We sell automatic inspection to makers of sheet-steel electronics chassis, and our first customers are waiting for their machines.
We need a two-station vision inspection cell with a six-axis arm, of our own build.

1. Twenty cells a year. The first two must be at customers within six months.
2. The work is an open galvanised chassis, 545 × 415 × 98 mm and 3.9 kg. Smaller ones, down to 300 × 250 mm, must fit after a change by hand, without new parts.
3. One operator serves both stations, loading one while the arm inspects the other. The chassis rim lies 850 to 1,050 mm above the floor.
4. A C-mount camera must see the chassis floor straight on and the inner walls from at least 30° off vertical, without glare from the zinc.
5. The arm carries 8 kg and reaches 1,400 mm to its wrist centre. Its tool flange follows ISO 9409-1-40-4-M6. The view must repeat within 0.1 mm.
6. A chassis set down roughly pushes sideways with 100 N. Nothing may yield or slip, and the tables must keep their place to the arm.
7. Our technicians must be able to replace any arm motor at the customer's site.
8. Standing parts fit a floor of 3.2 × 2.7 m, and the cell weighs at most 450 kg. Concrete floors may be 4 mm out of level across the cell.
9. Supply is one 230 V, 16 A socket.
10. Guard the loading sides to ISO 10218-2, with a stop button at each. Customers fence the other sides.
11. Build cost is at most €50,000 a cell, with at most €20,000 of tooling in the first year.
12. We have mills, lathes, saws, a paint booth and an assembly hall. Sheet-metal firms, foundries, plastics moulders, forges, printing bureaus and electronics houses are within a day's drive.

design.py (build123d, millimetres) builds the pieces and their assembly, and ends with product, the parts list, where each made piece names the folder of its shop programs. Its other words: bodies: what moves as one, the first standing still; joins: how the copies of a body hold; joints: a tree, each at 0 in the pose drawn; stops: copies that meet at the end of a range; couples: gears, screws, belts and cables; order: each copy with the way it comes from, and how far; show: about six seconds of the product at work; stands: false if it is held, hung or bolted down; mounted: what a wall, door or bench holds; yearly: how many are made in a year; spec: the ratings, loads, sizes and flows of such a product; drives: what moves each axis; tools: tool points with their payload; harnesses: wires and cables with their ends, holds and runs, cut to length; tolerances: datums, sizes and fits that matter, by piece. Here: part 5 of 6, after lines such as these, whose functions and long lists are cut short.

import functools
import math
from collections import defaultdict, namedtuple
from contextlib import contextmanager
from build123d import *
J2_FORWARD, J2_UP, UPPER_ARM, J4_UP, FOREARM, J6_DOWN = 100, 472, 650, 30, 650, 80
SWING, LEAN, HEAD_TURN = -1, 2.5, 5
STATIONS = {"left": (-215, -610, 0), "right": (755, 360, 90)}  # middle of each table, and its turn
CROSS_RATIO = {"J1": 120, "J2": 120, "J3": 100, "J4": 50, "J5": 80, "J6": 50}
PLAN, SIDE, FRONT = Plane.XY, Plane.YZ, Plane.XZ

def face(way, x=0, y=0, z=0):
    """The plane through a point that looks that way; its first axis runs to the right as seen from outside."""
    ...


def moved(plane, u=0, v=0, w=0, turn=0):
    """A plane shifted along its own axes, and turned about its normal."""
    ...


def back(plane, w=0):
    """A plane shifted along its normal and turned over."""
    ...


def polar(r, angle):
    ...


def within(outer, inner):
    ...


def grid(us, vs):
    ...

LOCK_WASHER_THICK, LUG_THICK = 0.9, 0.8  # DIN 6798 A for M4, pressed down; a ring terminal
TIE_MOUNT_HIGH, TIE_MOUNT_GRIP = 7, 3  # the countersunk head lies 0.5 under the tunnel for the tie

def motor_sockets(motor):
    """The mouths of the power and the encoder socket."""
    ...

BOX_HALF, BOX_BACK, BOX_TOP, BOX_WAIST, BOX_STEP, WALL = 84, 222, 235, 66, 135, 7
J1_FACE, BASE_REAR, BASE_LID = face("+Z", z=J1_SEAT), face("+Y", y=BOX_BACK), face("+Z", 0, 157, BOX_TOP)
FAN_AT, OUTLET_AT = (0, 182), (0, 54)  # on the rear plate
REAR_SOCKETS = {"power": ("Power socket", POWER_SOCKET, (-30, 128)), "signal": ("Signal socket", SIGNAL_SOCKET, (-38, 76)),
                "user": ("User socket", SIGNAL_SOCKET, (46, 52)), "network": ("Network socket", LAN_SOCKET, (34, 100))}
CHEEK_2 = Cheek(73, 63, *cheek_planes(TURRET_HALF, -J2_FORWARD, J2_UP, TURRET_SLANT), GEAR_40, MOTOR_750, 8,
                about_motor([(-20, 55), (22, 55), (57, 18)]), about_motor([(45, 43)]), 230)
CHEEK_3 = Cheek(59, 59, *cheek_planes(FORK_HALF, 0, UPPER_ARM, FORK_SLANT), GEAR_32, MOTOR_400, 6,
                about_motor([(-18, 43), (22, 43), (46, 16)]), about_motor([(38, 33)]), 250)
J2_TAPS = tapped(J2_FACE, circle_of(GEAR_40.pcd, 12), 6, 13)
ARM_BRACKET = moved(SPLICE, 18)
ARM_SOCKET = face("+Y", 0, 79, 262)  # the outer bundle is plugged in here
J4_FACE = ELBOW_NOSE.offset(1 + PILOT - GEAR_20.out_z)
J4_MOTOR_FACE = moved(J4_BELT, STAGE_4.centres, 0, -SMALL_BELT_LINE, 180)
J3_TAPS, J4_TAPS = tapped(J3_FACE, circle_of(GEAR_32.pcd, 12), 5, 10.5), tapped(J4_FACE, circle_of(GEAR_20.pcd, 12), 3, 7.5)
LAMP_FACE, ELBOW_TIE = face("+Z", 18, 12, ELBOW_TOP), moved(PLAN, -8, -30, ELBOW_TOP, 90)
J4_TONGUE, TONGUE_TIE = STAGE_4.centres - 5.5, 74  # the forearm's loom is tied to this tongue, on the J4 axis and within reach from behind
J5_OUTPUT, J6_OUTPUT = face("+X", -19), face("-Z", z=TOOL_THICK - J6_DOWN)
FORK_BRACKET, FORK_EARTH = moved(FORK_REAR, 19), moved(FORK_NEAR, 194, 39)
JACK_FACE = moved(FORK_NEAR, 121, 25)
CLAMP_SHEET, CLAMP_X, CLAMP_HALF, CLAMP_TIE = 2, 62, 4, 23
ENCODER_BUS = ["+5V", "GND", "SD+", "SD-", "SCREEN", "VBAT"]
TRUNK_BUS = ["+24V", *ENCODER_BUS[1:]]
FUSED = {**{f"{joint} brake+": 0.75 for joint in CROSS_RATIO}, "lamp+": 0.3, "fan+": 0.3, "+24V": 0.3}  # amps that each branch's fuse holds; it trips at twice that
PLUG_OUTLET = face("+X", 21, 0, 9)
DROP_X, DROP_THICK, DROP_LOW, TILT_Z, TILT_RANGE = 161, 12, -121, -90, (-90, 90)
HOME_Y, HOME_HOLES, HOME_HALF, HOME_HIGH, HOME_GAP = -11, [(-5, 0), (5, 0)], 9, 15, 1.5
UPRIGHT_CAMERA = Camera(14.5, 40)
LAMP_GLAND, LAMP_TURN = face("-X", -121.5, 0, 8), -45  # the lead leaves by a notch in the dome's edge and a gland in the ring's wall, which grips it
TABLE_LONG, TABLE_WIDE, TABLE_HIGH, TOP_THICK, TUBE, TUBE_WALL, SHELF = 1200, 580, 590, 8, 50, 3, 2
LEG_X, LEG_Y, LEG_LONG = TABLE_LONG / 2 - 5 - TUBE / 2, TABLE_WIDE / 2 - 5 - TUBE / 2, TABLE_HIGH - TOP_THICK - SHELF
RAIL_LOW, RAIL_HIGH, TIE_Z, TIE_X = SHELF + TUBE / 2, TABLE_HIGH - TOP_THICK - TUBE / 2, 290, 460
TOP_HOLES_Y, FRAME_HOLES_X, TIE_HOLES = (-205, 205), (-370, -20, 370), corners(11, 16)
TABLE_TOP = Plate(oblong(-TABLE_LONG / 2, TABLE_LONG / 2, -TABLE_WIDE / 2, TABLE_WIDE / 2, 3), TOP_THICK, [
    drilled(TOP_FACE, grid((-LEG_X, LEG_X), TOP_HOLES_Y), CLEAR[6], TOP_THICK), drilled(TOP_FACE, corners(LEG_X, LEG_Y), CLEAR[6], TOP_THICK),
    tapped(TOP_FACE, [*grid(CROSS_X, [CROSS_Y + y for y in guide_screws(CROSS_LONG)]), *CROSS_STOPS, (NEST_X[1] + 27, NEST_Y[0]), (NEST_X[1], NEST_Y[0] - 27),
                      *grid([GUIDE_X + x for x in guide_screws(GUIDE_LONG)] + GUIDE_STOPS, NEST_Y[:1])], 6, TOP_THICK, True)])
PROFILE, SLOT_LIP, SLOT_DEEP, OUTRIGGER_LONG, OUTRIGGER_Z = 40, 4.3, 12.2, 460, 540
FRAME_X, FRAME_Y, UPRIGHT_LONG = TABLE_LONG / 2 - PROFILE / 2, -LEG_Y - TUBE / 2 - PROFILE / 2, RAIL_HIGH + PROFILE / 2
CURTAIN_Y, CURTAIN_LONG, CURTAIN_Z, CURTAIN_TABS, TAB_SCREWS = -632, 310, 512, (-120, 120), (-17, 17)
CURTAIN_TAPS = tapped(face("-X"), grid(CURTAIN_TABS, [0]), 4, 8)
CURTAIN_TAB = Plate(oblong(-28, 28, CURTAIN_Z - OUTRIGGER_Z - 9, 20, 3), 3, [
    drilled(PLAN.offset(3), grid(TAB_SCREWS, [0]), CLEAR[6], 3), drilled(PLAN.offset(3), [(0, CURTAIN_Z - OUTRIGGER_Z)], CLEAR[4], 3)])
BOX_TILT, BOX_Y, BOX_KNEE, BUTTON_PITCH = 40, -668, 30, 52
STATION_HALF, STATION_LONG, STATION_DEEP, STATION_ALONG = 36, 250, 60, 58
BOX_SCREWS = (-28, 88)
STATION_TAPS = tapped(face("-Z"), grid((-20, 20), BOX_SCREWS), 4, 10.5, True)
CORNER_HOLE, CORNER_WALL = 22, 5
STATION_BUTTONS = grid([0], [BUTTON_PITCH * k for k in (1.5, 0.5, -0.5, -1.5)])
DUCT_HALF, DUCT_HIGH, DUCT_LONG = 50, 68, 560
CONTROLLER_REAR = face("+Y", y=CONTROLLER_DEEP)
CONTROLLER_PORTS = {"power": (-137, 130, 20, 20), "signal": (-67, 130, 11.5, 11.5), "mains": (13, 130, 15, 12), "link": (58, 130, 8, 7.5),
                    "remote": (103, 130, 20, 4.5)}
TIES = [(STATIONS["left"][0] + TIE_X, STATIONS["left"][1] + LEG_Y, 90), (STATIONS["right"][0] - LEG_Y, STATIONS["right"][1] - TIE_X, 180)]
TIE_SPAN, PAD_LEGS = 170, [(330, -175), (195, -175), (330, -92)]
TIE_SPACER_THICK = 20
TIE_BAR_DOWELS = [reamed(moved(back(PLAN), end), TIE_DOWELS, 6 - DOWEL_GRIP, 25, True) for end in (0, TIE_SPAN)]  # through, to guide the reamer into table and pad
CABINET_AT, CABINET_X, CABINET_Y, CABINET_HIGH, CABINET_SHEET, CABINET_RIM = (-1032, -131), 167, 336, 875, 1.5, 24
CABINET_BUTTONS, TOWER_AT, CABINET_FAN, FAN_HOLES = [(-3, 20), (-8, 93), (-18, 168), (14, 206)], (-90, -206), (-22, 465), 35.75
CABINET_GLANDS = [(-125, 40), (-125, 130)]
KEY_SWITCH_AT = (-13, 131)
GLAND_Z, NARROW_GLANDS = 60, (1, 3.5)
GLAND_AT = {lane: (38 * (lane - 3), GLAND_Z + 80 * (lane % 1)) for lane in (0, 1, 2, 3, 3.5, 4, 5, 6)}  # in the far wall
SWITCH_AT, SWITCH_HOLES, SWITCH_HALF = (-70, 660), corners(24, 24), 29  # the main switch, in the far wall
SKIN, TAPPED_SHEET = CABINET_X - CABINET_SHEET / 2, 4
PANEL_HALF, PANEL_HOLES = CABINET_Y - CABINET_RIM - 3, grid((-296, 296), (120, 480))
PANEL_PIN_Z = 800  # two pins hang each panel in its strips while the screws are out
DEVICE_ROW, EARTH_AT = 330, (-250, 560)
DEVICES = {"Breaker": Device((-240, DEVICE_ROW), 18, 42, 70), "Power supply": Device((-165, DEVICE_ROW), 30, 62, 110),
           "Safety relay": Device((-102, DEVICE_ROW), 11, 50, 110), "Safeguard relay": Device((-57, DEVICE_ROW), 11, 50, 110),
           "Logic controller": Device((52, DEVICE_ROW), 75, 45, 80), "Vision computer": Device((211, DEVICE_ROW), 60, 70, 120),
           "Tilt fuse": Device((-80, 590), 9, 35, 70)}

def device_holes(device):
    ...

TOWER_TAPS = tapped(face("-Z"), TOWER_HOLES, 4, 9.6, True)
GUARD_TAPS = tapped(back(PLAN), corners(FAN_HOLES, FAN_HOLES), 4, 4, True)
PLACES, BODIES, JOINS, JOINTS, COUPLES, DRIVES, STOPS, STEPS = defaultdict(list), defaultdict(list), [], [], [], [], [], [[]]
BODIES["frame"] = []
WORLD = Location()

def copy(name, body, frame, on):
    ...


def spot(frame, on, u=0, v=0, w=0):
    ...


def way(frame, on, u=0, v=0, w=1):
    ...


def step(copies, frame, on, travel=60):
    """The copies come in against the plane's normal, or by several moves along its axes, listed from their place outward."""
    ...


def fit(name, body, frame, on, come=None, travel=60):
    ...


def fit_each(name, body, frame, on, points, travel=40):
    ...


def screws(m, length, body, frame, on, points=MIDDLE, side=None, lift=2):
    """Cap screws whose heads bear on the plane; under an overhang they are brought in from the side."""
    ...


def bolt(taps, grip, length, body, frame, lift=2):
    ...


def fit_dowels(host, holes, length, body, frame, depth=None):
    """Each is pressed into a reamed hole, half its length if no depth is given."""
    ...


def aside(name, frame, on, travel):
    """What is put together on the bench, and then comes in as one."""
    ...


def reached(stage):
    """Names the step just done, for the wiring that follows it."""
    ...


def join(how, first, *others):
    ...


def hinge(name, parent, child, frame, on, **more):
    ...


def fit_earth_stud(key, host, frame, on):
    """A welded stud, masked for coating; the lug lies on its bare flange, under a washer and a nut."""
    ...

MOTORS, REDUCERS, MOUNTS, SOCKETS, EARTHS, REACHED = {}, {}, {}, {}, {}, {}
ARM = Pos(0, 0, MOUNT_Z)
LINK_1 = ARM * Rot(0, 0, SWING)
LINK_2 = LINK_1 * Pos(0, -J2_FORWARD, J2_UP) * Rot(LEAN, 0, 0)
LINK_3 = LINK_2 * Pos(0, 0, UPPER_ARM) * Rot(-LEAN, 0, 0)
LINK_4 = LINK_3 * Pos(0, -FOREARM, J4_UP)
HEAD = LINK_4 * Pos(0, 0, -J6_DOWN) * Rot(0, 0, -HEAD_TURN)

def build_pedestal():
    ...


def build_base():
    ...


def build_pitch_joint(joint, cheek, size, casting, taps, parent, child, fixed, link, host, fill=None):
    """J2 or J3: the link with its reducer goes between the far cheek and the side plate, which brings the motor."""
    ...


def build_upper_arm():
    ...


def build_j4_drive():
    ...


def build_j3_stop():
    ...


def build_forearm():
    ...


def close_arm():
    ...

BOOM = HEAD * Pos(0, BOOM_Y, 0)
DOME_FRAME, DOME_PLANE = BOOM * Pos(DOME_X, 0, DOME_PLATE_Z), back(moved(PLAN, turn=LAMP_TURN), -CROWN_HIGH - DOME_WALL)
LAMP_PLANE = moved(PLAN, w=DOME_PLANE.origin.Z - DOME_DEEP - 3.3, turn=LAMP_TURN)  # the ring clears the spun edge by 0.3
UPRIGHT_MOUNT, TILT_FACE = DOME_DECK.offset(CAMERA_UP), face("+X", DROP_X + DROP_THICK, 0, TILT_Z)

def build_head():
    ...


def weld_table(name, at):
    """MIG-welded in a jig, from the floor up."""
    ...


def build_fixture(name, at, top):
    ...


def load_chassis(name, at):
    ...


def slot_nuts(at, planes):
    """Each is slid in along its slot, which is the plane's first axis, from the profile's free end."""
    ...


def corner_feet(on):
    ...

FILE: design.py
def button_box_plane():
    side = Plane((FRAME_X - PROFILE / 2, BOX_Y, OUTRIGGER_Z), (0, 0, 1), (-1, 0, 0))
    slope = Plane((side.origin.X - 1.5, BOX_Y, OUTRIGGER_Z + BOX_KNEE), (polar(1, BOX_TILT)[0], 0, polar(1, BOX_TILT)[1]), (-polar(1, BOX_TILT)[1], 0, polar(1, BOX_TILT)[0]))
    return side, moved(slope, STATION_ALONG, 0, 1.5)


def curtain_plane(side):
    return moved(PLAN, side * (FRAME_X - PROFILE / 2 - CURTAIN_TAB.thickness), CURTAIN_Y, CURTAIN_Z, 90 + 90 * side)


def build_front_frame(name, at):
    inner, front = FRAME_X - PROFILE / 2, FRAME_Y - PROFILE / 2
    under = {s: Plane((s * FRAME_X, front, OUTRIGGER_Z - PROFILE / 2), (0, -1, 0), (0, 0, -1)) for s in (-1, 1)}
    low = {s: Plane((s * inner, FRAME_Y, RAIL_LOW + PROFILE / 2), (-s, 0, 0), (0, 0, 1)) for s in (-1, 1)}
    high = {s: Plane((s * inner, FRAME_Y, RAIL_HIGH - PROFILE / 2), (-s, 0, 0), (0, 0, -1)) for s in (-1, 1)}
    flank = lambda s, y: Plane((s * inner, y, OUTRIGGER_Z), (0, -1, 0), (-s, 0, 0))
    with aside(f"{name} front frame", at, FRONT, 100):
        for z, brackets in ((RAIL_LOW, low), (RAIL_HIGH, high)):
            fit("Frame rail", "frame", at, face("+X", -inner, FRAME_Y, z), FRONT)
            slot_nuts(at, [moved(corner_feet(on)[0], turn=180) for on in brackets.values()])
        for s, piece, view in ((-1, "Frame upright left", "-X"), (1, "Frame upright right", "+X")):
            upright = moved(PLAN, s * FRAME_X, FRAME_Y)
            fit(piece, "frame", at, upright, face(view))
            slot_nuts(at, [corner_feet(low[s])[1], moved(corner_feet(high[s])[1], turn=180), moved(corner_feet(under[s])[1], turn=180)])
            screws(8, 45, "frame", at, within(upright, face(view).offset(PROFILE / 2 - SLOT_DEEP)), grid([0], (RAIL_LOW, RAIL_HIGH)))
            arm = face("-Y", s * FRAME_X, front, OUTRIGGER_Z)
            outrigger = fit("Outrigger", "frame", at, arm)
            screws(8, 45, "frame", at, back(arm, SLOT_DEEP - PROFILE))
            places = [CURTAIN_Y + y + u for y in CURTAIN_TABS for u in TAB_SCREWS] + [BOX_Y + y for y in BOX_SCREWS] * (s > 0)
            slot_nuts(at, [flank(s, y) for y in sorted(places, reverse=True)])
            slot_nuts(at, corner_feet(under[s])[:1])
            join("press", outrigger, fit("End cap", "frame", at, arm.offset(OUTRIGGER_LONG)))
            for on in (under[s], low[s], high[s]):
                fit("Corner bracket", "frame", at, on, Plane(on.origin, z_dir=on.x_dir + on.z_dir))
                for foot in corner_feet(on):
                    screws(6, 16, "frame", at, foot.offset(CORNER_WALL), side=(40, 0))
    screws(6, 40, "frame", at, face("-Y", y=front + SLOT_DEEP), grid(FRAME_HOLES_X, (RAIL_LOW, RAIL_HIGH)))
    for s in (-1, 1):
        tabs = [face("-X" if s > 0 else "+X", s * inner, CURTAIN_Y + y, OUTRIGGER_Z) for y in CURTAIN_TABS]
        with aside(f"{name} curtain {'sender' if s < 0 else 'receiver'}", at, tabs[0], 40):
            fit("Light curtain", "frame", at, curtain_plane(s))
            step([copy("Curtain tab", "frame", at, on) for on in tabs], at, back(tabs[0]))
            bolt(CURTAIN_TAPS, 3, 8, "frame", at * curtain_plane(s).location)
        for on in tabs:
            screws(6, 14, "frame", at, on.offset(3), grid(TAB_SCREWS, [0]))
    side, box = button_box_plane()
    with aside(f"{name} button box", at, side, 60):
        fit("Box bracket", "frame", at, side)
        buttons = [copy(piece, "frame", at, moved(box, *p, STATION_DEEP)) for piece, p in zip(("Start button", "Halt button", "Reset button", "Station stop"), STATION_BUTTONS)]
        step([copy("Button box", "frame", at, box), *buttons], at, box)
        bolt(STATION_TAPS, 3, 12, "frame", at * box.location)
    screws(6, 14, "frame", at, side.offset(3), grid([0], BOX_SCREWS), lift=120)


TABLES = {name: Location((x, y, 0), (0, 0, turn)) for name, (x, y, turn) in STATIONS.items()}
DUCT_X = LEG_X - TUBE / 2 - DUCT_HALF - 4
CONTROLLER_PLANE = moved(PLAN, -262, -8, SHELF)


def build_station(name, tie, ducts):
    at = TABLES[name]
    shelf, rails = weld_table(name, at)
    on = moved(PLAN, *tie[:2], TIE_Z, tie[2])
    fit("Tie spacer", "frame", WORLD, moved(on, TIE_SPAN, 0, -TIE_SPACER_THICK))
    with aside(f"{name} tie bar", WORLD, on, 60):
        tie_bar = fit("Tie bar", "frame", WORLD, on)
        for holes, length, depth in zip(TIE_BAR_DOWELS, (12, 40), (6, 10)):
            fit_dowels(tie_bar, holes, length, "frame", on.location, depth)
    for along, length in ((0, 25), (TIE_SPAN, 45)):
        screws(6, length, "frame", WORLD, moved(on, along, 0, 12), TIE_HOLES, lift=40)
    for side in ducts:
        join("glue", fit("Cable duct", "frame", at, moved(PLAN, side * DUCT_X, 0, SHELF + TUBE), FRONT, 620), *rails)
    if name == "left":
        join("rests", fit("Controller", "frame", at, CONTROLLER_PLANE, travel=620), shelf)
    build_front_frame(name, at)
    top = fit("Table top", "frame", at, PLAN.offset(TABLE_HIGH - TOP_THICK))
    screws(6, 20, "frame", at, PLAN.offset(TABLE_HIGH), TABLE_TOP.cuts[0].points)
    build_fixture(name, at, top)


CABINET = Pos(*CABINET_AT, 0)
FAN_WALL, ROOF, GEAR_PLANE = face("-Y", y=-CABINET_Y), PLAN.offset(CABINET_HIGH), face("-X", 118)
CABINET_EARTH, SWITCH_FACE, GLANDS = moved(GEAR_PLANE, *EARTH_AT), face("+Y", SWITCH_AT[0], CABINET_Y, SWITCH_AT[1]), {}


def fit_panel(view):
    on = face(view).offset(CABINET_X - CABINET_SHEET)
    side = round(on.z_dir.X)
    with aside(f"{view} panel", CABINET, on, 60):
        panel = fit("Cabinet panel", "frame", CABINET, on)
        join("weld", panel, *fit_each("Weld pin", "frame", CABINET, back(on), [(u, -PANEL_PIN_Z) for u, _ in PANEL_HOLES[::2]]))
        if side < 0:
            join("weld", panel, fit("Panel handle", "frame", CABINET, moved(on, 0, 650, CABINET_SHEET)))  # this is the side for service
        fit_earth_stud(f"{view} panel", panel, CABINET, back(moved(on, -side * 260, 130)))
    screws(4, 6, "frame", CABINET, on.offset(CABINET_SHEET), PANEL_HOLES)


def build_cabinet():
    put = lambda piece, on, come=None: fit(piece, "frame", CABINET, on, come)
    with aside("cabinet", CABINET, face("-X"), 300):
        floor = put("Cabinet floor", PLAN)
        for view, x in (("+X", 40), ("-X", -40)):
            fit_earth_stud(f"{view} floor", floor, CABINET, moved(PLAN, x, -290, CABINET_SHEET))
        walls = [put("Cabinet fan side", face("+Y", y=-CABINET_Y), FRONT), put("Cabinet side", face("-Y", y=CABINET_Y), face("+Y"))]
        join("weld", floor, *walls)
        fit_earth_stud("cabinet", join("weld", put("Mounting plate", GEAR_PLANE.offset(-TAPPED_SHEET), PLAN), *walls), CABINET, CABINET_EARTH)
        for x in (-1, 1):
            for y, wall in zip((-1, 1), walls):
                on = Plane((x * (CABINET_X - CABINET_SHEET - TAPPED_SHEET), y * PANEL_HOLES[-1][0], CABINET_HIGH * (x != y)), (0, y, 0), (x, 0, 0))
                join("weld", put("Panel strip", on, PLAN), wall)
        join("weld", put("Cabinet roof", back(ROOF), PLAN), *walls)
        fit_earth_stud("cabinet wall", walls[0], CABINET, moved(FAN_WALL, 120, 35))
        fit_panel("+X")
    fit("Main switch", "frame", CABINET, SWITCH_FACE.offset(-CABINET_SHEET), PLAN, [(0, -110, 0), (-160, 0, 0)])
    put("Switch handle", SWITCH_FACE)
    screws(4, 12, "frame", CABINET, SWITCH_FACE.offset(3.5), SWITCH_HOLES)
    for piece, at in zip(("Red button", "Green button", "Green button", "Cabinet stop", "Key switch"), (*CABINET_BUTTONS, KEY_SWITCH_AT)):
        put(piece, moved(ROOF, *at))
        put("Button nut", back(moved(ROOF, *at), -CABINET_SHEET))
    put("Signal tower", moved(ROOF, *TOWER_AT))
    bolt(TOWER_TAPS, CABINET_SHEET, 10, "frame", CABINET * moved(ROOF, *TOWER_AT).location)
    fan = moved(FAN_WALL, *CABINET_FAN)
    put("Fan guard", fan)
    put("Cabinet fan", back(fan, -CABINET_SHEET))
    screws(4, 30, "frame", CABINET, back(fan, -CABINET_SHEET - 25), GUARD_TAPS.points, side=(-260, 0), lift=45)
    for lane, on in [(lane, face("+Y", x, CABINET_Y, z)) for lane, (x, z) in GLAND_AT.items()] + [("spare", moved(FAN_WALL, *at)) for at in CABINET_GLANDS]:
        GLANDS[lane] = put("Narrow gland" if lane in NARROW_GLANDS else "Gland", on)
        put("Gland nut", back(on, -CABINET_SHEET))
    for piece, device in DEVICES.items():
        put(piece, moved(GEAR_PLANE, *device.at))
        screws(4, 8, "frame", CABINET, moved(GEAR_PLANE, *device.at, 3), device_holes(device))
    reached("cabinet open")
    fit_panel("-X")


FLOOR_TURN = 90


def floor_lane(k, x):
    """From x behind the left table, round the cabinet's far corner, to a gland; the lanes lie side by side."""
    at, y = CABINET_AT[0] + GLAND_AT[k][0], CABINET_AT[1] + CABINET_Y + 316 - 26 * list(GLAND_AT).index(k)
    return [(x, -70, 90), (x, y - FLOOR_TURN, 90), (x - FLOOR_TURN, y, 180), (at + FLOOR_TURN, y, 180)]


def behind_table(k, start, x, y):
    corner = x + FLOOR_TURN
    return [(start, y, 180), ((start + corner) / 2, y, 180), (corner, y, 180), (x, y + FLOOR_TURN, 90), *floor_lane(k, x)[1:]]


# Between arm, controller, tables and cabinet the cables are tied to mounts on the floor: x, y and heading of each
FLOOR_WAYS = {"motor": [(-338, 0, -90)], "signal": [(-408, 20, -90)], "network": floor_lane(1, -490)[2:], "user": floor_lane(2, -490)[2:],
              "supply": floor_lane(3, -490), "link": floor_lane(3.5, -535), "interlock": floor_lane(4, -580),
              "right": behind_table(5, 240, -650, -265), "left": behind_table(6, 100, -690, -300), "buttons": [(505, -256, 0)]}


def fit_floor_mounts():
    places = {f"{name} floor {n}": moved(PLAN, x, y, 0, heading) for name, mounts in FLOOR_WAYS.items() for n, (x, y, heading) in enumerate(mounts)}
    MOUNTS.update({key: (copy("Floor mount", "frame", WORLD, on), WORLD, on) for key, on in places.items()})
    step([MOUNTS[key][0] for key in places], WORLD, PLAN, 20)


build_pedestal()
build_station("left", TIES[0], [1])
build_station("right", TIES[1], [-1, 1])
build_base()
build_pitch_joint("J2", CHEEK_2, 40, "Shoulder", J2_TAPS, "turret", "upper arm", LINK_1, LINK_2, "Turret-1")
build_upper_arm()
build_pitch_joint("J3", CHEEK_3, 32, "Elbow", J3_TAPS, "upper arm", "elbow", LINK_2, LINK_3, "Upper arm-1", build_j4_drive)
build_j3_stop()
build_forearm()
close_arm()
build_head()
fit_floor_mounts()
build_cabinet()
for station, place in TABLES.items():
    load_chassis(station, place)

# Axis, the bodies that it joins, its place, its range from the drawn pose, rated and peak N m, degrees a second.
# The ranges are those of the bare arm, and the outer bundle follows them; the controller's keep-out zones guard the fixtures and the head.
# Whatever its drive could give, J3 is ramped at 20 rad/s2 at most, and its brake is no harder: with 8 kg that is 215 N m at J3,
# and 177 of the 187 N m of tilt that the J4 reducer's bearing may carry in running.
AXES = [("J1", "frame", "turret", ARM, J1_FACE, (-240 - SWING, 240 - SWING), 380, 800, 200),
        ("J2", "turret", "upper arm", LINK_2, face("-X"), (-135 + LEAN, 55 + LEAN), 360, 800, 167),
        ("J3", "upper arm", "elbow", LINK_3, face("-X"), (-61 - LEAN, 202 - LEAN), 160, 430, 200),
        ("J4", "elbow", "forearm", LINK_3, J4_FACE, (-200, 200), 16.6, 50, 450),
        ("J5", "forearm", "wrist", LINK_4, face("-X"), (-135 + 90, 135 + 90), 16.6, 50, 450),
        ("J6", "wrist", "flange", LINK_4, J6_OUTPUT, (-360 - HEAD_TURN, 360 - HEAD_TURN), 9.4, 23, 720)]
INNER_JOINTS, JOINTS = JOINTS, []
for joint, parent, child, frame, on, travel, rated, peak, speed in AXES:
    hinge(joint, parent, child, frame, on, range=travel)
    spline, flexspline, generator = REDUCERS[joint]
    turns_housing = spline in BODIES[child]
    COUPLES.insert(0, {"follows": f"{joint} input", "drive": joint, "ratio": CROSS_RATIO[joint] + 1 if turns_housing else -CROSS_RATIO[joint],
                       "between": [generator, spline if turns_housing else flexspline], "unit": True})
    if turns_housing:
        COUPLES[0]["ratio"] *= -1  # the input's axis points the other way
    stator, *_, rotor = MOTORS[joint][0]
    DRIVES.append({"joint": joint, "by": [stator, rotor], "rated": rated, "peak": peak, "speed": speed, "brake": True})
DRIVES[-1]["with"] = "J5"
# The head's own axis swings dome and camera toward the chassis walls: 0.5 N m at 450 rpm and 1.2 N m standing, through 50 to 1 at 70%.
# Their centre of mass lies near the axis, so the motor's detent holds them without a brake; the driver limits the torque to the 5 N m that the coupling's clamps hold.
hinge("tilt", "flange", "dome", BOOM, TILT_FACE, range=TILT_RANGE)
DRIVES.append({"joint": "tilt", "by": MOTORS["tilt"], "rated": 5, "peak": 5, "speed": 54, "brake": False})

# ---------------------------------------------------------------- wiring
# 230 V, 16 A: mains cord, lockable main switch, top of the breaker; its underside feeds the controller (2.5 kVA) and the power supply.
# Earth: from the breaker's bar to the mounting plate, which is welded into the cabinet; from there by straps to both panels, both tables and the pedestal;
# by the controller and the motor cable to each motor, and by 1.5 mm2 to the connector plate and to screws in base, turret, upper arm, elbow and fork.
# Shoulder and forearm are bonded by the bare machined faces on which they are bolted to upper arm and fork.
# 200 V servo outputs: controller, motor cable, power socket, the arm's looms, each motor; each drive limits its own current.
# 24 V, 4 A, from the controller: the six brakes and the arm lamp by the motor cable, the base fan and the two control boards by the signal cable.
# Each of these nine branches reaches the fuse board on 0.34 mm2 or more, and goes on in thin wire only behind its own resettable fuse.
# 5 V, 0.5 A, from each control board, and RS-485 from the controller: three encoders each; 3.6 V from the battery board keeps their count.
# The encoder cables' screens are joined on the boards, and earthed at the controller.
# 24 V, 6.5 A, from the power supply: both relays, vision computer, cabinet fan and logic controller, whose outputs of 0.5 A feed tower, buttons and curtains.
# The three stop buttons, the curtains and the key reach the logic controller in two channels; it works two relays, and checks each back.
# The safety relay opens the controller's stop loops, which cuts the drives and drops the brakes; only the stop buttons trip it.
# The safeguard relay opens the safeguard loops, which halts the arm; a curtain may be broken for loading only while both channels report the arm clear of that table.
# With the key at manual the safeguard loops stay open and both mode lines fall: the arm then moves only from the pendant, at 250 mm/s, while its enabling switch is held.
# The controller tells the vision computer over Ethernet at which table and pose it stands; the computer gives ready, pass or fail to the logic controller.
# It powers the camera over its network lead, triggers it by wire, switches the LED ring, and sends the tilt drive its angle over RS-485.
# 24 V, 1.5 A, through the safety relay's third contact: user cable, the arm's user line and the outer bundle to the tilt motor's own driver, so the stop buttons cut it too.
# A 2 A electronic fuse ahead of the safety relay guards that line's thin cores and plug contacts.
# The tilt driver reads its encoder inside the cap, and feeds and reads the home sensor.
HARNESSES = []
LAN_PAIRS = ["white-orange", "orange", "white-green", "blue", "white-blue", "green", "white-brown", "brown"]  # RJ45, T568B
X_CODED = [1, 2, 3, 6, 7, 8, 5, 4]  # the RJ45 pin of each contact of an X-coded M12
CORES = ["red", "black", "white", "violet", "orange", "yellow", "grey", "pink"]  # brown and blue are kept for the mains
BUS_CORES = [*CORES[:4], "clear", "orange"]  # the screen's drain wire lies in a clear sleeve
MAINS_CORES = (["L", "N", "PE"], ["brown", "blue", "green-yellow"])
MOTOR_CORES = ["red", "white", "black", "green-yellow", "yellow", "grey"]
MOTOR_MM2 = {"J1": 0.75, "J2": 0.5, "J3": 0.34, "J4": 0.14, "J5": 0.14, "J6": 0.14}
MOTOR_AMPS = {"J1": 5.7, "J2": 4.4, "J3": 2.8, "J4": 0.9, "J5": 0.9, "J6": 0.9}


def end(on, by, frame, mouth, **more):
    return {"on": on, "by": by, "at": spot(frame, mouth), "out": way(frame, mouth), "row": way(frame, mouth, 1, 0, 0), **more}


def contacts(on, frame, rear, count, pitch):
    """The solder cups behind a round socket, from its middle outward."""
    cups = sorted(grid(*[[pitch * (k - 3.5) for k in range(8)]] * 2), key=lambda p: math.hypot(*p))
    return end(on, "solder", frame, rear, pins={str(n): spot(frame, rear, *p) for n, p in enumerate(cups[:count], 1)})


def via(frame, *points):
    return [spot(frame, PLAN, *p) for p in points]


def breakout(frame, at, along):
    return {"at": spot(frame, PLAN, *at), "along": way(frame, PLAN, *along)}


def tied(to, frame, at, along, **more):
    return {"tie": to, **breakout(frame, at, along), **more}


def stuck(to, frame, at, along):
    """A self-adhesive tie base."""
    return {"by": "glue", "on": to, **breakout(frame, at, along)}


def on_mount(key, d, **more):
    mount, frame, on = MOUNTS[key]
    return tied(mount, frame * on.location, (0, 0, TIE_MOUNT_HIGH + d / 2), (1, 0, 0), **more)


def nearest(name, frame, at):
    place = (frame * Pos(*at)).position
    return f"{name}-{1 + min(range(len(PLACES[name])), key=lambda k: (PLACES[name][k].position - place).length)}"


def run(first, last, length, *stretches, **more):
    return {"via": [first, length, *[p for points in stretches for p in points], last], **more}


def harness(name, ends, holds, runs, **more):
    HARNESSES.append({"name": name, "ends": ends, "holds": holds, "runs": runs, "after": REACHED["cabinet open"], **more})


def wires(nets, first, first_pin, last, last_pin, size, colours, amps):
    """Wires side by side, to pins that follow each other."""
    return [[net, f"{first}.{first_pin + k}", f"{last}.{last_pin + k}", f"{size} {colours[k % len(colours)]}", amps] for k, net in enumerate(nets)]


def cable(kind, d, first, last, nets=(), colours=CORES, amps=0.1, first_pin=1, last_pin=1):
    """A jacketed cable whose cores go to pins that follow each other; amps is one number, or one for each core."""
    loads = amps if isinstance(amps, list) else [amps * (net != "PE") for net in nets]
    cores = [[net, str(first_pin + k), str(last_pin + k), colours[k], loads[k]] for k, net in enumerate(nets)]
    return {"kind": kind, "d": d, "from": first, "to": last, **({"cores": cores} if cores else {"amps": amps})}


def control_cable(first, last, nets, **more):
    return cable(f"{len(nets)}x0.25 cable", {2: 3.8, 4: 4.4, 6: 5.2, 8: 5.8}[len(nets)], first, last, nets, **more)


def lan_cores(lan):
    """Nets and colours of a network line, in the order of a round socket's contacts."""
    return [f"LAN {lan}{pin}" for pin in X_CODED], [LAN_PAIRS[pin - 1] for pin in X_CODED]


def lan_cable(kind, d, round_end, rj45_end, lan):
    cores = [[net, str(k), str(pin), colour, 0.1] for k, (pin, net, colour) in enumerate(zip(X_CODED, *lan_cores(lan)), 1)]
    return {"kind": kind, "d": d, "from": round_end, "to": rj45_end, "cores": cores}


def motor_cores(joint, brake_mm2=0.5):
    """Nets, colours and amps of a motor's three phases, its earth and its brake."""
    return ([*(f"{joint} {phase}" for phase in "UVW"), "PE", f"{joint} brake+", f"{joint} brake-"],
            MOTOR_CORES[:4] + [f"{colour} {brake_mm2} mm2" for colour in MOTOR_CORES[4:]], [MOTOR_AMPS[joint]] * 3 + [0, 0.4, 0.4])


def unfused(net):
    return f"{net} in" if net in FUSED else net


def earth_lug(key, out, layer=0, **more):
    holder, frame, on = EARTHS[key]
    return end(holder, "ring M4", frame, Plane(on.offset(layer * LUG_THICK).origin, on.z_dir, out), **more)


# The user line, by the contacts of its M23 sockets: the tilt drive's supply and bus, the camera's trigger, the dome light.
TILT_NETS, TILT_AMPS = ["tilt+", "tilt-", "tilt bus A", "tilt bus B"], [1.5, 1.5, 0.1, 0.1]
HEAD_NETS, LIGHT_AMPS, HOME_NETS = ["trigger+", "trigger-", "light+", "light-"], 0.9, ["sensor+", "sensor-", "tilt home"]
TILT_CORES = ["red 0.34 mm2", "black 0.34 mm2", "white", "violet"]

# The arm has three looms, which part at plug pairs under the turret's far cover and in the elbow. Each is soldered to its sockets on the bench,
# and tied while its link is open; the next pieces go on over its tail. With the elbow's pairs parted, the J4 belt comes off over the forearm loom's end.
TURRET_SIDE, ARM_SIDE, UP = LINK_1 * CHEEK_2.far.location, LINK_2 * CHEEK_3.far.location, (0, 0, 1)
TURRET_PAIRS = {"arm motors": ("Micro-Fit 2x6", (148, -12, 2)), "wrist motors": ("Micro-Fit 2x6", (148, 12, 2)),
                "user line": ("DF11 2x6", (148, -9, 16)), "network line": ("DF11 2x5", (148, 8, 16))}
ELBOW_PAIRS = {"fork motors": ("Micro-Fit 2x6", (10, 63, -6)), "fork network": ("DF11 2x4", (8, 76, -2))}
MOTOR_PINS = {"J1": ("J1 motor", 1), "J2": ("J2 motor", 1), "J3": ("arm motors", 1), "J4": ("arm motors", 7), "J5": ("wrist motors", 1), "J6": ("wrist motors", 7)}
LAN_CABLE = ("4x2x0.05 screened PTFE robot cable", 3.4)


def pair_halves(pairs, body, frame, view, other, stage):
    return {key: {"by": by, "at": spot(frame, face(view, *at)), "out": way(frame, face(view)), "row": way(frame, face(view), 1, 0, 0), "body": body,
                  "mates": f"{other}.{key}", "keyed": "by label", "after": REACHED[stage]} for key, (by, at) in pairs.items()}


def motor_plugs(joint, **more):
    (stator, _, encoder, _), place, motor = MOTORS[joint]
    case, (power, signal) = encoder if motor.tail_sockets else stator, motor_sockets(motor)
    return {f"{joint} motor": end(case, "Mini-Fit 2x3" if motor.watts > 400 else "Micro-Fit 2x3", place, power, keyed="by label", **more),
            f"{joint} encoder": end(case, "JST PH 6", place, signal, keyed="by label", **more)}


def board_plugs(key, board, refs):
    return {f"{key} {ref}": {"board": f"Control board-{board}", "ref": f"J{ref}", "keyed": "by lead length and label", "after": REACHED["boards in"]} for ref in refs}


def earth_end(key, out, layer=0):
    return {f"{key} earth": earth_lug(key, out, layer, after=EARTHS[key][0])}


def bonds(*pins):
    return [["PE", first, last, "1.5 mm2 PTFE flex green-yellow", 0] for first, last in zip(pins, pins[1:])]


def motor_cable(joint, first, first_pin, last, last_pin=1):
    return cable(f"6x{MOTOR_MM2[joint]} PTFE robot cable", 3.8 if joint == "J3" else 3, first, last, *motor_cores(joint, 0.14), first_pin, last_pin)


def encoder_cable(joint, hub, pin):
    return cable("3x2x0.05 screened PTFE robot cable", 2.4, hub, f"{joint} encoder", ENCODER_BUS, BUS_CORES, 0.07, pin)

def wire_base():
    """Through J1 go loose fine-stranded wires and no cable over 3.4 mm; a coil of a turn and a quarter in the base takes up the joint's turn."""
    rear = lambda key: back(moved(BASE_REAR, *REAR_SOCKETS[key][2]), -2)
    ends = {key: contacts(SOCKETS[key], ARM, rear(key), count, pitch) for key, count, pitch in (("power", 39, 4), ("signal", 7, 4), ("user", 8, 4), ("network", 8, 2.5))}
    ends |= {"base fan": end("Base fan-1", "lead", ARM, face("-Z", -10, BOX_BACK - 5, FAN_AT[1] - 25), pitch=1.5), "plate earth": earth_lug("plate", (0, -1, 0)),
             "fuses in": {"board": "Fuse board-1", "ref": "J1"}, "fuses out": {"board": "Fuse board-1", "ref": "J2"},
             **earth_end("base", (1, 0, 0)), **earth_end("turret", CHEEK_2.far.x_dir), **board_plugs("turret", 1, "13"),
             **motor_plugs("J1", after=MOTORS["J1"][0][0]), **motor_plugs("J2", after=REACHED["J2 built"]),  # the J1 motor is plugged before it is lowered in
             **pair_halves(TURRET_PAIRS, "turret", TURRET_SIDE, "+X", "Arm loom", "shoulder open")}
    cores = [(net, f"power.{6 * k + n + 1}", f"{last}.{pin + n}", MOTOR_MM2[joint] if n < 4 else 0.14, MOTOR_CORES[n], amps)
             for k, (joint, (last, pin)) in enumerate(MOTOR_PINS.items()) for n, (net, _, amps) in enumerate(zip(*motor_cores(joint)))]
    for load, first, first_pin, last, last_pin, mm2, amps in (("lamp", "power", 37, "network line", 9, 0.14, 0.02), ("fan", "signal", 6, "base fan", 1, 0.14, 0.07),
                                                              ("trigger", "user", 5, "user line", 5, 0.14, 0.1), ("light", "user", 7, "user line", 7, 0.25, LIGHT_AMPS)):
        cores += [(load + sign, f"{first}.{first_pin + n}", f"{last}.{last_pin + n}", mm2, CORES[n], amps) for n, sign in enumerate("+-")]
    cores.append(("+24V", "signal.1", "turret 1.1", 0.14, "red", 0.12))
    singles = bonds("power.39", "plate earth.1", "base earth.1", "turret earth.1")
    for net, first, last, mm2, colour, amps in cores:
        if net in FUSED:
            pin = list(FUSED).index(net) + 1
            singles.append([unfused(net), first, f"fuses in.{pin}", f"0.34 mm2 PTFE flex {colour}", amps])
            first = f"fuses out.{pin}"
        singles.append([net, first, last, f"{mm2} mm2 PTFE flex {colour}", amps])
    listed = [encoder_cable("J1", "turret 1", 7), encoder_cable("J2", "turret 3", 1),
              cable("2x2x0.08 screened PTFE robot cable", 2.4, "signal", "turret 1", TRUNK_BUS[1:5], BUS_CORES[1:], 0.12, 2, 2),
              cable(*LAN_CABLE, "network", "network line", *lan_cores("A")), cable("2x2x0.08 screened PTFE robot cable", 3.4, "user", "user line", TILT_NETS, TILT_CORES, TILT_AMPS)]
    holds = {"rear": breakout(ARM, (28, 203, 52), (1, 0, 0)), "base": breakout(ARM, (58, 146, 40), (-0.3, -1, -0.4)),
             "fuses": breakout(ARM, (56, 196, 106), (0.3, -0.3, -1)), "earths": breakout(ARM, (-12, 204, 92), (0.3, 0, -1)),
             "base floor": on_mount("base floor", 11, after=REACHED["base open"]), "turret floor": on_mount("turret floor", 11, after=REACHED["turret open"]),
             "turret": breakout(TURRET_SIDE, (192, 14, 8), (-1, -0.4, 0.3)), "boards": breakout(TURRET_SIDE, (118, 32, 19), (-1, 0, 0))}
    runs = [
        run("signal", "rear", 105, via(ARM, (32, 202, 80), (4, 198, 80), (0, 201, 56))), run("user", "rear", 96, via(ARM, (-38, 198, 52), (-10, 194, 50))),
        run("network", "rear", 105, via(ARM, (-32, 204, 95), (-10, 198, 62))), run("base fan", "earths", 70), run("plate earth", "earths", 44),
        run("base earth", "earths", 75, via(ARM, (-24, 200, 134))), run("earths", "rear", 60),
        run("rear", "base", 88, via(ARM, (54, 196, 52), (64, 172, 50))), run("power", "fuses", 48, via(ARM, (38, 202, 124))),
        run("fuses in", "fuses", 90, via(ARM, (50, 198, 165))), run("fuses out", "fuses", 90, via(ARM, (44, 198, 165))), run("fuses", "base", 95, via(ARM, (66, 176, 66))),
        run("J1 motor", "base", 95, via(ARM, (66, 154, 98), (70, 168, 66))), run("J1 encoder", "base", 68, via(ARM, (58, 154, 80), (63, 166, 58))),
        run("base", "base floor", 43),
        run("base floor", "turret floor", 740, via(ARM, (56, 20, 30), (42, -40, 34), (-15, -55, 42), (-53, -15, 50), (-39, 37, 58), (8, 50, 66), (45, 12, 75),
                                                   (30, -30, 86), (-6, -28, 102), (-6, -6, 128)), via(LINK_1, (0, 0, 150), (-2, 0, 235), (-9, 0, 266), (-24, 0, 277))),
        run("turret floor", "turret", 63, via(LINK_1, (-62, 0, 279), (-80, 0, 291))),
        run("J2 motor", "turret", 55, via(TURRET_SIDE, (162, 12, -10))), run("J2 encoder", "turret", 70, via(TURRET_SIDE, (160, -10, -12))),
        *[run("turret", key, length) for key, length in zip(TURRET_PAIRS, (50, 39, 50, 43))], run("turret", "turret earth", 100, via(TURRET_SIDE, (168, -34, 10))),
        run("turret", "boards", 85, via(TURRET_SIDE, (155, 28, 17))), run("boards", "turret 1", 70, via(TURRET_SIDE, (80, 20, 20.5))), run("boards", "turret 3", 40)]
    harness("Base loom", ends, holds, runs, cables=listed, wires=singles, after=REACHED["plate on the bench"])


def wire_arm():
    built = REACHED["J3 built"]
    ends = {**pair_halves(TURRET_PAIRS, "turret", TURRET_SIDE, "-X", "Base loom", "shoulder open"), **board_plugs("turret", 1, "2"), **board_plugs("elbow", 2, "1"),
            **earth_end("turret", CHEEK_2.far.y_dir, 1), **earth_end("arm", CHEEK_3.far.x_dir), **earth_end("elbow", (0.5, 0, -0.87)),
            "arm socket": contacts(SOCKETS["upper arm"], LINK_2, back(ARM_SOCKET, -5), 12, 4), "lamp": end("Arm lamp-1", "lead", LINK_3, back(LAMP_FACE, -14), pitch=2),
            **motor_plugs("J3", after=built), **motor_plugs("J4", after=built), **pair_halves(ELBOW_PAIRS, "elbow", LINK_3, "-Z", "Forearm loom", "elbow earthed")}
    listed = [*[motor_cable(joint, *MOTOR_PINS[joint], f"{joint} motor") for joint in ("J3", "J4")],
              *[motor_cable(joint, *MOTOR_PINS[joint], "fork motors", MOTOR_PINS[joint][1]) for joint in ("J5", "J6")],
              encoder_cable("J3", "turret 2", 7), encoder_cable("J4", "elbow 1", 7),
              cable("3x2x0.08 screened PTFE robot cable", 2.6, "turret 2", "elbow 1", TRUNK_BUS, BUS_CORES, 0.06),
              cable("2x0.08 PTFE robot cable", 1.9, "network line", "lamp", ["lamp+", "lamp-"], amps=0.02, first_pin=9),
              cable(*LAN_CABLE, "network line", "fork network", *lan_cores("A")),
              cable("4x2x0.08 screened PTFE robot cable", 4.2, "user line", "arm socket", TILT_NETS + HEAD_NETS,
                    TILT_CORES + ["yellow", "grey", "orange 0.25 mm2", "pink 0.25 mm2"], TILT_AMPS + [0.1, 0.1, LIGHT_AMPS, LIGHT_AMPS])]
    holds = {"turret top": breakout(TURRET_SIDE, (100, 0, 12), (-1, 0, 0)), "J2 cheek": on_mount("J2 cheek", 11.4),
             "arm bracket": tied("Cable bracket-1", LINK_2 * ARM_BRACKET.location, (-5.7, 0, 52), UP),
             "arm": breakout(ARM_SIDE, (126, 0, 11), (-1, 0, 0)), "J3 cheek": on_mount("J3 cheek", 9, after=built), "elbow wall": on_mount("elbow wall", 9, after=built),
             "elbow": breakout(LINK_3, (-22, 76, 24), (1, 0, 0)), "elbow low": breakout(LINK_3, (-34, 72, -14), (0.3, 0, -1))}
    runs = [
        *[run(key, "turret top", 46) for key in TURRET_PAIRS], run("turret earth", "turret top", 48),
        run("turret 2", "turret top", 75, via(TURRET_SIDE, (92, 26, 21), (114, 18, 19), (116, 4, 18))), run("turret top", "J2 cheek", 22),
        run("J2 cheek", "arm bracket", 285, via(TURRET_SIDE, (35, 0, 14), (8, 0, 3)), via(LINK_2, (-58, 0, 0), (-36, 0, 18), (-32, 4, 65), (-6, 10, 112), (12, 15, 140))),
        run("arm bracket", "arm socket", 160, via(LINK_2, (10, 18, 215), (4, 22, 262))),
        run("arm bracket", "arm", 415, via(LINK_2, (8, 22, 240), (-10, 20, 380), (-28, 20, 440), (-55, 20, 457), (-80, 19, 472)), cover="ties"),
        run("J3 motor", "arm", 55, via(ARM_SIDE, (154, 9, -8), (144, 6, 4))), run("J3 encoder", "arm", 60, via(ARM_SIDE, (154, -9, -10), (144, -6, 4))),
        run("arm earth", "arm", 100, via(ARM_SIDE, (130, -36, 8), (146, -16, 14))), run("arm", "J3 cheek", 50),
        # A bow under the side cover and a loop in the elbow take up the turn of J3; the cables lie loose, and are tied with the joint in mid-range.
        run("J3 cheek", "elbow wall", 275, via(ARM_SIDE, (48, 8, 14), (20, 26, 15), (-6, 24, 14), (-6, 6, 2)),
            via(LINK_3, (-55, -5, 2), (-38, -20, 14), (-32, -24, 42), (-33, -4, 60), (-36, 20, 52))),
        run("elbow wall", "elbow", 60, via(LINK_3, (-39, 52, 20), (-35, 69, 22))), run("elbow wall", "elbow low", 64, via(LINK_3, (-37, 56, 18))),
        run("elbow earth", "elbow low", 65, via(LINK_3, (-27, 56, -30), (-27, 68, -33))),
        run("elbow 1", "elbow", 70, via(LINK_3, (12, 74, 44), (6, 84, 28))),
        run("J4 motor", "elbow", 80, via(LINK_3, (-6, 70, -18), (2, 77, 5), (-3, 76, 22))), run("J4 encoder", "elbow", 80, via(LINK_3, (-24, 66, -16), (-38, 75, 5), (-35, 75, 22))),
        run("lamp", "elbow", 122, via(LINK_3, (17, 18, 52), (17, 44, 33), (10, 72, 27))),
        run("elbow low", "fork motors", 80, via(LINK_3, (-2, 65, -38))), run("elbow low", "fork network", 65, via(LINK_3, (-6, 74, -32)))]
    harness("Arm loom", ends, holds, runs, cables=listed, wires=bonds("turret earth.1", "arm earth.1", "elbow earth.1"), after=REACHED["shoulder open"])
    harness("Battery", {"cell": {"board": "Battery board-1", "ref": "J1"}, "hub": {"board": "Control board-1", "ref": "J4"}}, {},
            [run("cell", "hub", 100, via(TURRET_SIDE, (84, -24, 19), (56, -4, 20), (48, 20, 19), (52, 34, 18)))],
            wires=wires(["VBAT", "GND"], "cell", 1, "hub", 1, "AWG28 PTFE", CORES, 0.01), after=REACHED["boards in"])


def wire_forearm():
    tail = {**pair_halves(ELBOW_PAIRS, "elbow", LINK_3, "+Z", "Arm loom", "elbow earthed"), **board_plugs("elbow", 2, "23")}
    ends = {**{key: {**plug, "fitted_in_place": True} for key, plug in tail.items()},  # the crimped contacts pass the J4 sleeve, and are then clicked into their housings
            **earth_end("elbow", (0, 0, -1), 1), **earth_end("fork", (0, -1, 0)), **motor_plugs("J5"), **motor_plugs("J6"),
            "jack": end("Network jack-1", "solder", LINK_4, within(JACK_FACE, face("+X", 17, 0, 14)), pitch=1, fitted_in_place=True)}
    listed = [*[motor_cable(joint, "fork motors", MOTOR_PINS[joint][1], f"{joint} motor") for joint in ("J5", "J6")],
              encoder_cable("J5", "elbow 3", 1), encoder_cable("J6", "elbow 2", 7), lan_cable(*LAN_CABLE, "fork network", "jack", "A")]
    holds = {"J4": breakout(LINK_3, (0, 44, J4_UP), (0, -1, 0)),
             "tongue": tied("J4 motor plate-1", LINK_3 * J4_MOTOR_FACE.location, (J4_TONGUE + 5.5, 0, -TONGUE_TIE), UP, after=REACHED["fork on"]),
             "fork bracket": tied("Cable bracket-2", LINK_4 * FORK_BRACKET.location, (-4, 0, 52), UP)}
    runs = [
        run("fork motors", "J4", 38), run("fork network", "J4", 48), run("elbow earth", "J4", 110, via(LINK_3, (-42, 62, -24), (-26, 70, -8), (-10, 66, 20))),
        run("elbow 2", "J4", 95, via(LINK_3, (-15, 80, 44), (-10, 86, 28), (-3, 68, 22))),
        run("elbow 3", "J4", 90, via(LINK_3, (-14, 76, 54), (-5, 78, 36))), run("J4", "tongue", 9),
        run("tongue", "fork bracket", 452, via(LINK_3, (0, -60, J4_UP), (0, -125, J4_UP)), via(LINK_4, (-6, 400, -12))),
        run("fork bracket", "J5 motor", 80, via(LINK_4, (-13, 225, 12))), run("fork bracket", "J5 encoder", 90, via(LINK_4, (-4, 222, 12))),
        run("fork bracket", "J6 motor", 85, via(LINK_4, (-2, 225, -12))), run("fork bracket", "J6 encoder", 85, via(LINK_4, (-11, 222, -12))),
        run("fork bracket", "fork earth", 160, via(LINK_4, (0, 228, 10), (18, 200, 26), (36, 180, 28), (50, 168, 30))),
        run("fork bracket", "jack", 165, via(LINK_4, (0, 228, 6), (18, 202, 20), (36, 192, 22), (54, 182, 23), (56, 160, 25)))]
    harness("Forearm loom", ends, holds, runs, cables=listed, wires=bonds("elbow earth.1", "fork earth.1"), after=REACHED["fork on the bench"])


def wire_head():
    """The outer bundle drops beside the fork in a bow round J5, is tied to the wrist, and sweeps under the flange plate to J6's axis."""
    socket, lamp = lambda v: moved(UPRIGHT_MOUNT, 0, v, UPRIGHT_CAMERA.long), DOME_FRAME * LAMP_PLANE.location
    ends = {"bundle plug": end(SOCKETS["upper arm"], "M23 12", LINK_2, ARM_SOCKET.offset(18), exit=way(LINK_2, PLAN)),
            "fork plug": end("Network jack-1", "RJ45", LINK_4, within(JACK_FACE, face("-X", z=11))),
            "tilt motor": end("Tilt stator-1", "D-sub 9", PLACES["Tilt plug"][0], PLUG_OUTLET, drawn="Tilt plug-1"),
            "home": end("Home sensor-1", "lead", PLACES["Home sensor"][0], face("+X", HOME_HALF, 0, 4), pitch=1.2),
            "upright camera": end("Upright camera-1", "RJ45", DOME_FRAME, socket(-5.3)), "trigger": end("Upright camera-1", "M8 4", DOME_FRAME, socket(8)),
            "light": end("LED ring-1", "solder", lamp, face("-Y", -104, 30, 5.8), pitch=4, fitted_in_place=True)}
    holds = {"elbow top": on_mount("elbow", 12), "forearm": on_mount("forearm", 12),
             "wrist": tied("Wrist clamp-1", PLACES["Wrist clamp"][0], (CLAMP_X + 7, 0, CLAMP_TIE), (-0.07, 0.86, -0.5)), "flange": on_mount("flange plate", 12, after=REACHED["boom on"]),
             "head": breakout(BOOM, (78, 8, -48), (0.25, 1, -0.3)), "housing": on_mount("housing", 9), "dome plate": on_mount("dome plate", 8.5),
             "lamp gland": {"by": "Lamp gland-1", **breakout(lamp * LAMP_GLAND.location, (0, 0, 9), UP)}}
    wrap = {"cover": "grey spiral"}
    runs = [
        run("bundle plug", "elbow top", 665, via(LINK_2, (15, 165, 400), (20, 190, 520), (20, 185, 640), (12, 130, 735), (0, 50, 752)), **wrap),
        run("elbow top", "forearm", 430, via(LINK_4, (-30, 530, 76), (-70, 440, 72), (-28, 345, 70)), **wrap),
        run("forearm", "wrist", 389, via(LINK_4, (20, 154, 72), (54, 59, 67), (76, -3, 38), (77, -23, -9)), **wrap),
        run("fork plug", "wrist", 275, via(LINK_4, (69, 44, 53), (91, 2, 82), (96, -25, 66), (83, -27, 5))),
        run("wrist", "flange", 507, via(HEAD, (67, 65, 21), (69, 146, 8), (70, 150, -30), (62, 78, -42), (10, 50, -50), (-57, 38, -42), (-60, 6, -25)), **wrap),
        run("flange", "head", 128, via(HEAD, (45, 4, -24), (70, 32, -36))),
        run("head", "tilt motor", 235, via(BOOM, (78, 38, -70), (62, 38, -108), (10, 42, -120), (-32, 46, -130))),
        run("head", "housing", 92, via(BOOM, (86, 38, -70))), run("home", "housing", 88, via(BOOM, (164, 25, -124), (150, 38, -108))),
        run("housing", "dome plate", 245, via(BOOM, (165, 58, -108), (205, 90, -100), (228, 68, -66))),
        run("dome plate", "lamp gland", 195, via(BOOM, (226, 62, -16), (224, 92, -45), (222, 116, -95), (230, 120, -134))),
        run("lamp gland", "light", 50, via(lamp, (-110, 3, 8), (-104, 14, 8))),  # the jacket goes on past the gland and turns along the ring
        run("dome plate", "upright camera", 205, via(DOME_FRAME, (-76, 44, 55), (-48, 18, 115), (-12, -2, 128))),
        run("dome plate", "trigger", 198, via(DOME_FRAME, (-72, 48, 55), (-42, 28, 118), (-10, 12, 130)))]
    harness("Head", ends, holds, runs, cables=[
        cable("2x2x0.14 screened robot cable", 4.5, "bundle plug", "tilt motor", TILT_NETS, TILT_CORES, TILT_AMPS),
        cable("3x0.14 cable", 2.8, "home", "tilt motor", HOME_NETS, amps=0.02, last_pin=5),
        cable("2x0.14 screened robot cable", 4, "bundle plug", "trigger", HEAD_NETS[:2], first_pin=5),
        cable("2x0.34 robot cable", 4, "bundle plug", "light", HEAD_NETS[2:], amps=LIGHT_AMPS, first_pin=7),
        cable("blue Cat6 robot cable", 3.6, "fork plug", "upright camera", amps=0.2)])


def terminals(name, side, u=0, w=22, by="ferrule", pitch=4.5, **more):
    """A row on the top (side 1) or the underside (side -1) of a unit in the cabinet."""
    device = DEVICES[name]
    return end(f"{name}-1", by, CABINET, within(moved(GEAR_PLANE, *device.at), face("+Y" if side > 0 else "-Y", u, side * device.high, w)), pitch=pitch, **more)


def switch_terminals(side):
    return end("Main switch-1", "ferrule", CABINET, within(SWITCH_FACE, face("+Y" if side > 0 else "-Y", 0, side * SWITCH_HALF, -36)), pitch=9)


def gland(k):
    return {"by": GLANDS[k], **breakout(CABINET, (GLAND_AT[k][0], CABINET_Y + 14, GLAND_AT[k][1]), (0, 1, 0))}


def floor_ties(name, d):
    return {key: on_mount(key, d) for key in MOUNTS if key.startswith(f"{name} floor ")}


def over_floor(name, first, down, last, up, *stretches):
    """The runs down to the first mount of a way, straight or by quarter turns from mount to mount, and up from the last."""
    mounts, keys = FLOOR_WAYS[name], list(floor_ties(name, 0))
    spans = [math.dist(p[:2], q[:2]) if p[2] == q[2] else FLOOR_TURN * math.pi / 2 for p, q in zip(mounts, mounts[1:])]
    return [run(first, keys[0], down, *stretches), *[run(a, b, round(span)) for a, b, span in zip(keys, keys[1:], spans)], run(keys[-1], last, up)]


def rise(k, name, u=0, w=22):
    """From a gland along the cabinet's floor, and up to a unit."""
    y, x = -DEVICES[name].at[0] - u, GEAR_PLANE.origin.X - w
    return via(CABINET, (0.7 * GLAND_AT[k][0] + 0.3 * x, (y + CABINET_Y) / 2 - 20, GLAND_AT[k][1] + 10 + 6 * k), (x, y + 8, 170))


def wire_cell():
    plug = lambda key, by: end(SOCKETS[key], by, ARM, moved(BASE_REAR, *REAR_SOCKETS[key][2], 21, 90), exit=[-1, 0, 0], keyed="by its insert")
    port = lambda key, by: end("Controller-1", by, TABLES["left"] * CONTROLLER_PLANE.location, moved(CONTROLLER_REAR, *CONTROLLER_PORTS[key][:2]))
    mains = (*MAINS_CORES, 11)
    groups = [*map(motor_cores, MOTOR_AMPS), (["lamp+", "lamp-", "PE"], ["red 0.5 mm2", "black 0.5 mm2", "green-yellow 1.5 mm2"], [0.02, 0.02, 0])]
    nets, colours, amps = [sum(column, []) for column in zip(*groups)]
    harness("Motor cable", {"arm power": plug("power", "M40 41"), "drives": port("power", "M40 41")}, floor_ties("motor", 16),
            over_floor("motor", "arm power", 960, "drives", 340, via(WORLD, (-170, 295, 610), (-270, 300, 400), (-310, 240, 130))),
            cables=[cable("39x0.75 screened cable", 16, "arm power", "drives", [unfused(net) for net in nets], colours, amps)])
    harness("Signal cable", {"arm signal": plug("signal", "M23 12"), "encoders": port("signal", "M23 12")}, floor_ties("signal", 8),
            over_floor("signal", "arm signal", 920, "encoders", 385, via(WORLD, (-150, 310, 560), (-290, 310, 350), (-370, 220, 100))),
            cables=[cable("signal cable", 8, "arm signal", "encoders", amps=0.6)])
    harness("Mains", {"wall": {"by": "open", "at": spot(CABINET, PLAN, GLAND_AT[0][0] - 20, CABINET_Y + 330, 6), "out": [0, -1, 0]}, "incoming": switch_terminals(-1)},
            {"mains gland": gland(0), "wall tie": stuck("Cabinet side-1", CABINET, (SWITCH_AT[0] - 20, CABINET_Y - CABINET_SHEET - 5.8, 380), (0, 0, 1))},
            [run("wall", "mains gland", 335), run("mains gland", "wall tie", 415, via(CABINET, (-112, 265, 90), (-104, 268, 190))), run("wall tie", "incoming", 255)],
            cables=[cable("3x2.5 cable", 10, "wall", "incoming", *mains)])
    harness("Controller supply", {"inlet": port("mains", "C19"), "load": terminals("Breaker", -1, w=12, pitch=9)}, {"supply gland": gland(3), **floor_ties("supply", 10)},
            [*over_floor("supply", "inlet", 305, "supply gland", 280), run("supply gland", "load", 340, rise(3, "Breaker", w=12))],
            cables=[cable("3x2.5 cable", 10, "inlet", "load", *mains)])
    harness("Network", {"arm network": plug("network", "M12 8"), "camera port": terminals("Vision computer", -1, 35, by="RJ45", fitted_in_place=True)},
            {"network gland": gland(1), **floor_ties("network", 7)},
            [*over_floor("network", "arm network", 910, "network gland", 330, via(WORLD, (-200, 330, 560), (-340, 440, 280))),
             run("network gland", "camera port", 745, rise(1, "Vision computer", 35))], cables=[cable("Cat6 cable", 7, "arm network", "camera port", amps=0.2)])
    harness("User cable", {"arm user": plug("user", "M23 12"), "light port": terminals("Vision computer", -1, -35, by="D-sub 15", fitted_in_place=True),
                           "tilt supply": terminals("Safety relay", -1, w=50)},
            {"user gland": gland(2), "user fork": breakout(CABINET, (62, 120, 100), (0.2, -1, 0.4)), **floor_ties("user", 11.2)},
            [*over_floor("user", "arm user", 845, "user gland", 305, via(WORLD, (-170, 330, 510), (-340, 415, 240))),
             run("user gland", "user fork", 265), run("user fork", "light port", 400, via(CABINET, (80, -130, 130))), run("user fork", "tilt supply", 200)],
            cables=[cable("2x0.75 cable", 5, "tilt supply", "arm user", TILT_NETS[:2], amps=TILT_AMPS[:2]),
                    cable("3x2x0.34 screened cable", 6.2, "arm user", "light port", TILT_NETS[2:] + HEAD_NETS, amps=[0.1] * 4 + [LIGHT_AMPS] * 2, first_pin=3)])
    harness("Controller link", {"controller port": port("link", "RJ45"), "network port": terminals("Vision computer", -1, 35, 55, by="RJ45", fitted_in_place=True, keyed="by label")},
            {"link gland": gland(3.5), **floor_ties("link", 7)},
            [*over_floor("link", "controller port", 335, "link gland", 268), run("link gland", "network port", 690, rise(3.5, "Vision computer", 35, 55))],
            cables=[cable("Cat6 cable", 7, "controller port", "network port")])
    loop = lambda name: [f"{name} {channel}" for channel in ("A1", "A2", "B1", "B2")]
    orders = ["run left", "run right", "done", *[f"clear of {table} {channel}" for table in STATIONS for channel in "AB"], "automatic A", "automatic B", "0V"]
    harness("Interlock", {"remote": port("remote", "D-sub 25"), "stop loops": terminals("Safety relay", -1), "guard loops": terminals("Safeguard relay", -1),
                          "orders": terminals("Logic controller", -1, -50, 12)},
            {"interlock gland": gland(4), "interlock": breakout(CABINET, (90, 60, 150), (0, -0.5, 1)), **floor_ties("interlock", 10.2)},
            [*over_floor("interlock", "remote", 320, "interlock gland", 230), run("interlock gland", "interlock", 335, via(CABINET, (60, 200, 70))),
             run("interlock", "stop loops", 140), run("interlock", "guard loops", 135), run("interlock", "orders", 155)],
            cables=[control_cable("stop loops", "remote", loop("stop")), control_cable("guard loops", "remote", loop("guard"), last_pin=5),
                    cable("10x0.14 cable", 5.6, "orders", "remote", orders, [*CORES, "green", "turquoise"], last_pin=9)])


def wire_straps():
    """Each earth strap: the studs that it joins, the way that it leaves each, and its length."""
    for first, first_out, last, last_out, length in (
            ("+X floor", (1, 0, 0), "+X panel", (0, 0, -1), 200), ("-X floor", (-1, 0, 0), "-X panel", (0, 0, -1), 220), ("cabinet wall", (0, 0, 1), "table end", (0, 0, 1), 190),
            ("left table", (1, 0, 0), "pedestal left", (0, -1, 0), 170), ("right table", (-1, 0, 0), "pedestal right", (1, 0, 0), 155)):
        harness(f"Strap {last}", {"a": earth_lug(first, first_out), "b": earth_lug(last, last_out)}, {}, [run("a", "b", length)],
                wires=wires(["PE"], "a", 1, "b", 1, "4 mm2 flex", ["green-yellow"], 0))


BOX_NETS = ["+24V", "start", "halt", "reset", "stop A1", "stop A2", "stop B1", "stop B2"]
CURTAIN_NETS = ["+24V", "0V", "OSSD1", "OSSD2"]


def wire_station(name, side, ends, holds, runs, buttons, curtains):
    """The loom of one table: it runs to the duct on that side, and on to the pins named."""
    at, box = TABLES[name], button_box_plane()[1]
    rail = nearest("Front rail", at, (0, -LEG_Y, RAIL_HIGH))
    ends["box"] = end(nearest("Button box", at, box.origin), "lead", at, within(box, face("+Y", 0, STATION_LONG / 2, 24)), pitch=1.6)
    for s, bar_ in ((-1, "sender"), (1, "receiver")):
        mouth = face("+Y", s * (FRAME_X - 34), CURTAIN_Y + CURTAIN_LONG / 2, CURTAIN_Z)
        ends[bar_] = end(nearest("Light curtain", at, mouth.origin), "lead", at, mouth, pitch=1.6)
        holds[f"{bar_} rail"] = stuck(rail, at, (s * 490, -LEG_Y, RAIL_HIGH - TUBE / 2 - 3.5 - s), (0, 1, 0))
        runs.append(run(bar_, f"{bar_} rail", 228, via(at, (s * 535, -420, 516), (s * 495, -335, 524))))
    holds["post"] = stuck(nearest("Table post", at, (side * LEG_X, 0, 0)), at, (side * (LEG_X - TUBE / 2 - 5), 0, 360), (0, 0, -1))
    holds["middle"] = stuck(rail, at, (0, TUBE / 2 + 3.5 - side - LEG_Y, RAIL_HIGH), (1, 0, 0))
    near, far = ("receiver", "sender")[::side]
    runs += [run("box", "receiver rail", 330, via(at, (575, -500, 615), (548, -440, 555), (500, -340, 526))),
             run(f"{far} rail", "middle", 525, via(at, (-side * 460, -205, 540), (-side * 300, -222, 555))),
             run("middle", "post", 725, via(at, (side * 300, -200, 555), (side * 500, -50, 510))),
             run(f"{near} rail", "post", 360, via(at, (side * 505, -130, 520), (side * 535, -20, 450)))]
    harness(f"{name.title()} station", ends, holds, runs, cables=[
        control_cable("box", buttons[0], BOX_NETS, last_pin=buttons[1]), control_cable("receiver", curtains[0], CURTAIN_NETS, amps=0.2, last_pin=curtains[1]),
        control_cable("sender", curtains[0], CURTAIN_NETS[:2], amps=0.2, last_pin=curtains[1] + len(CURTAIN_NETS))])
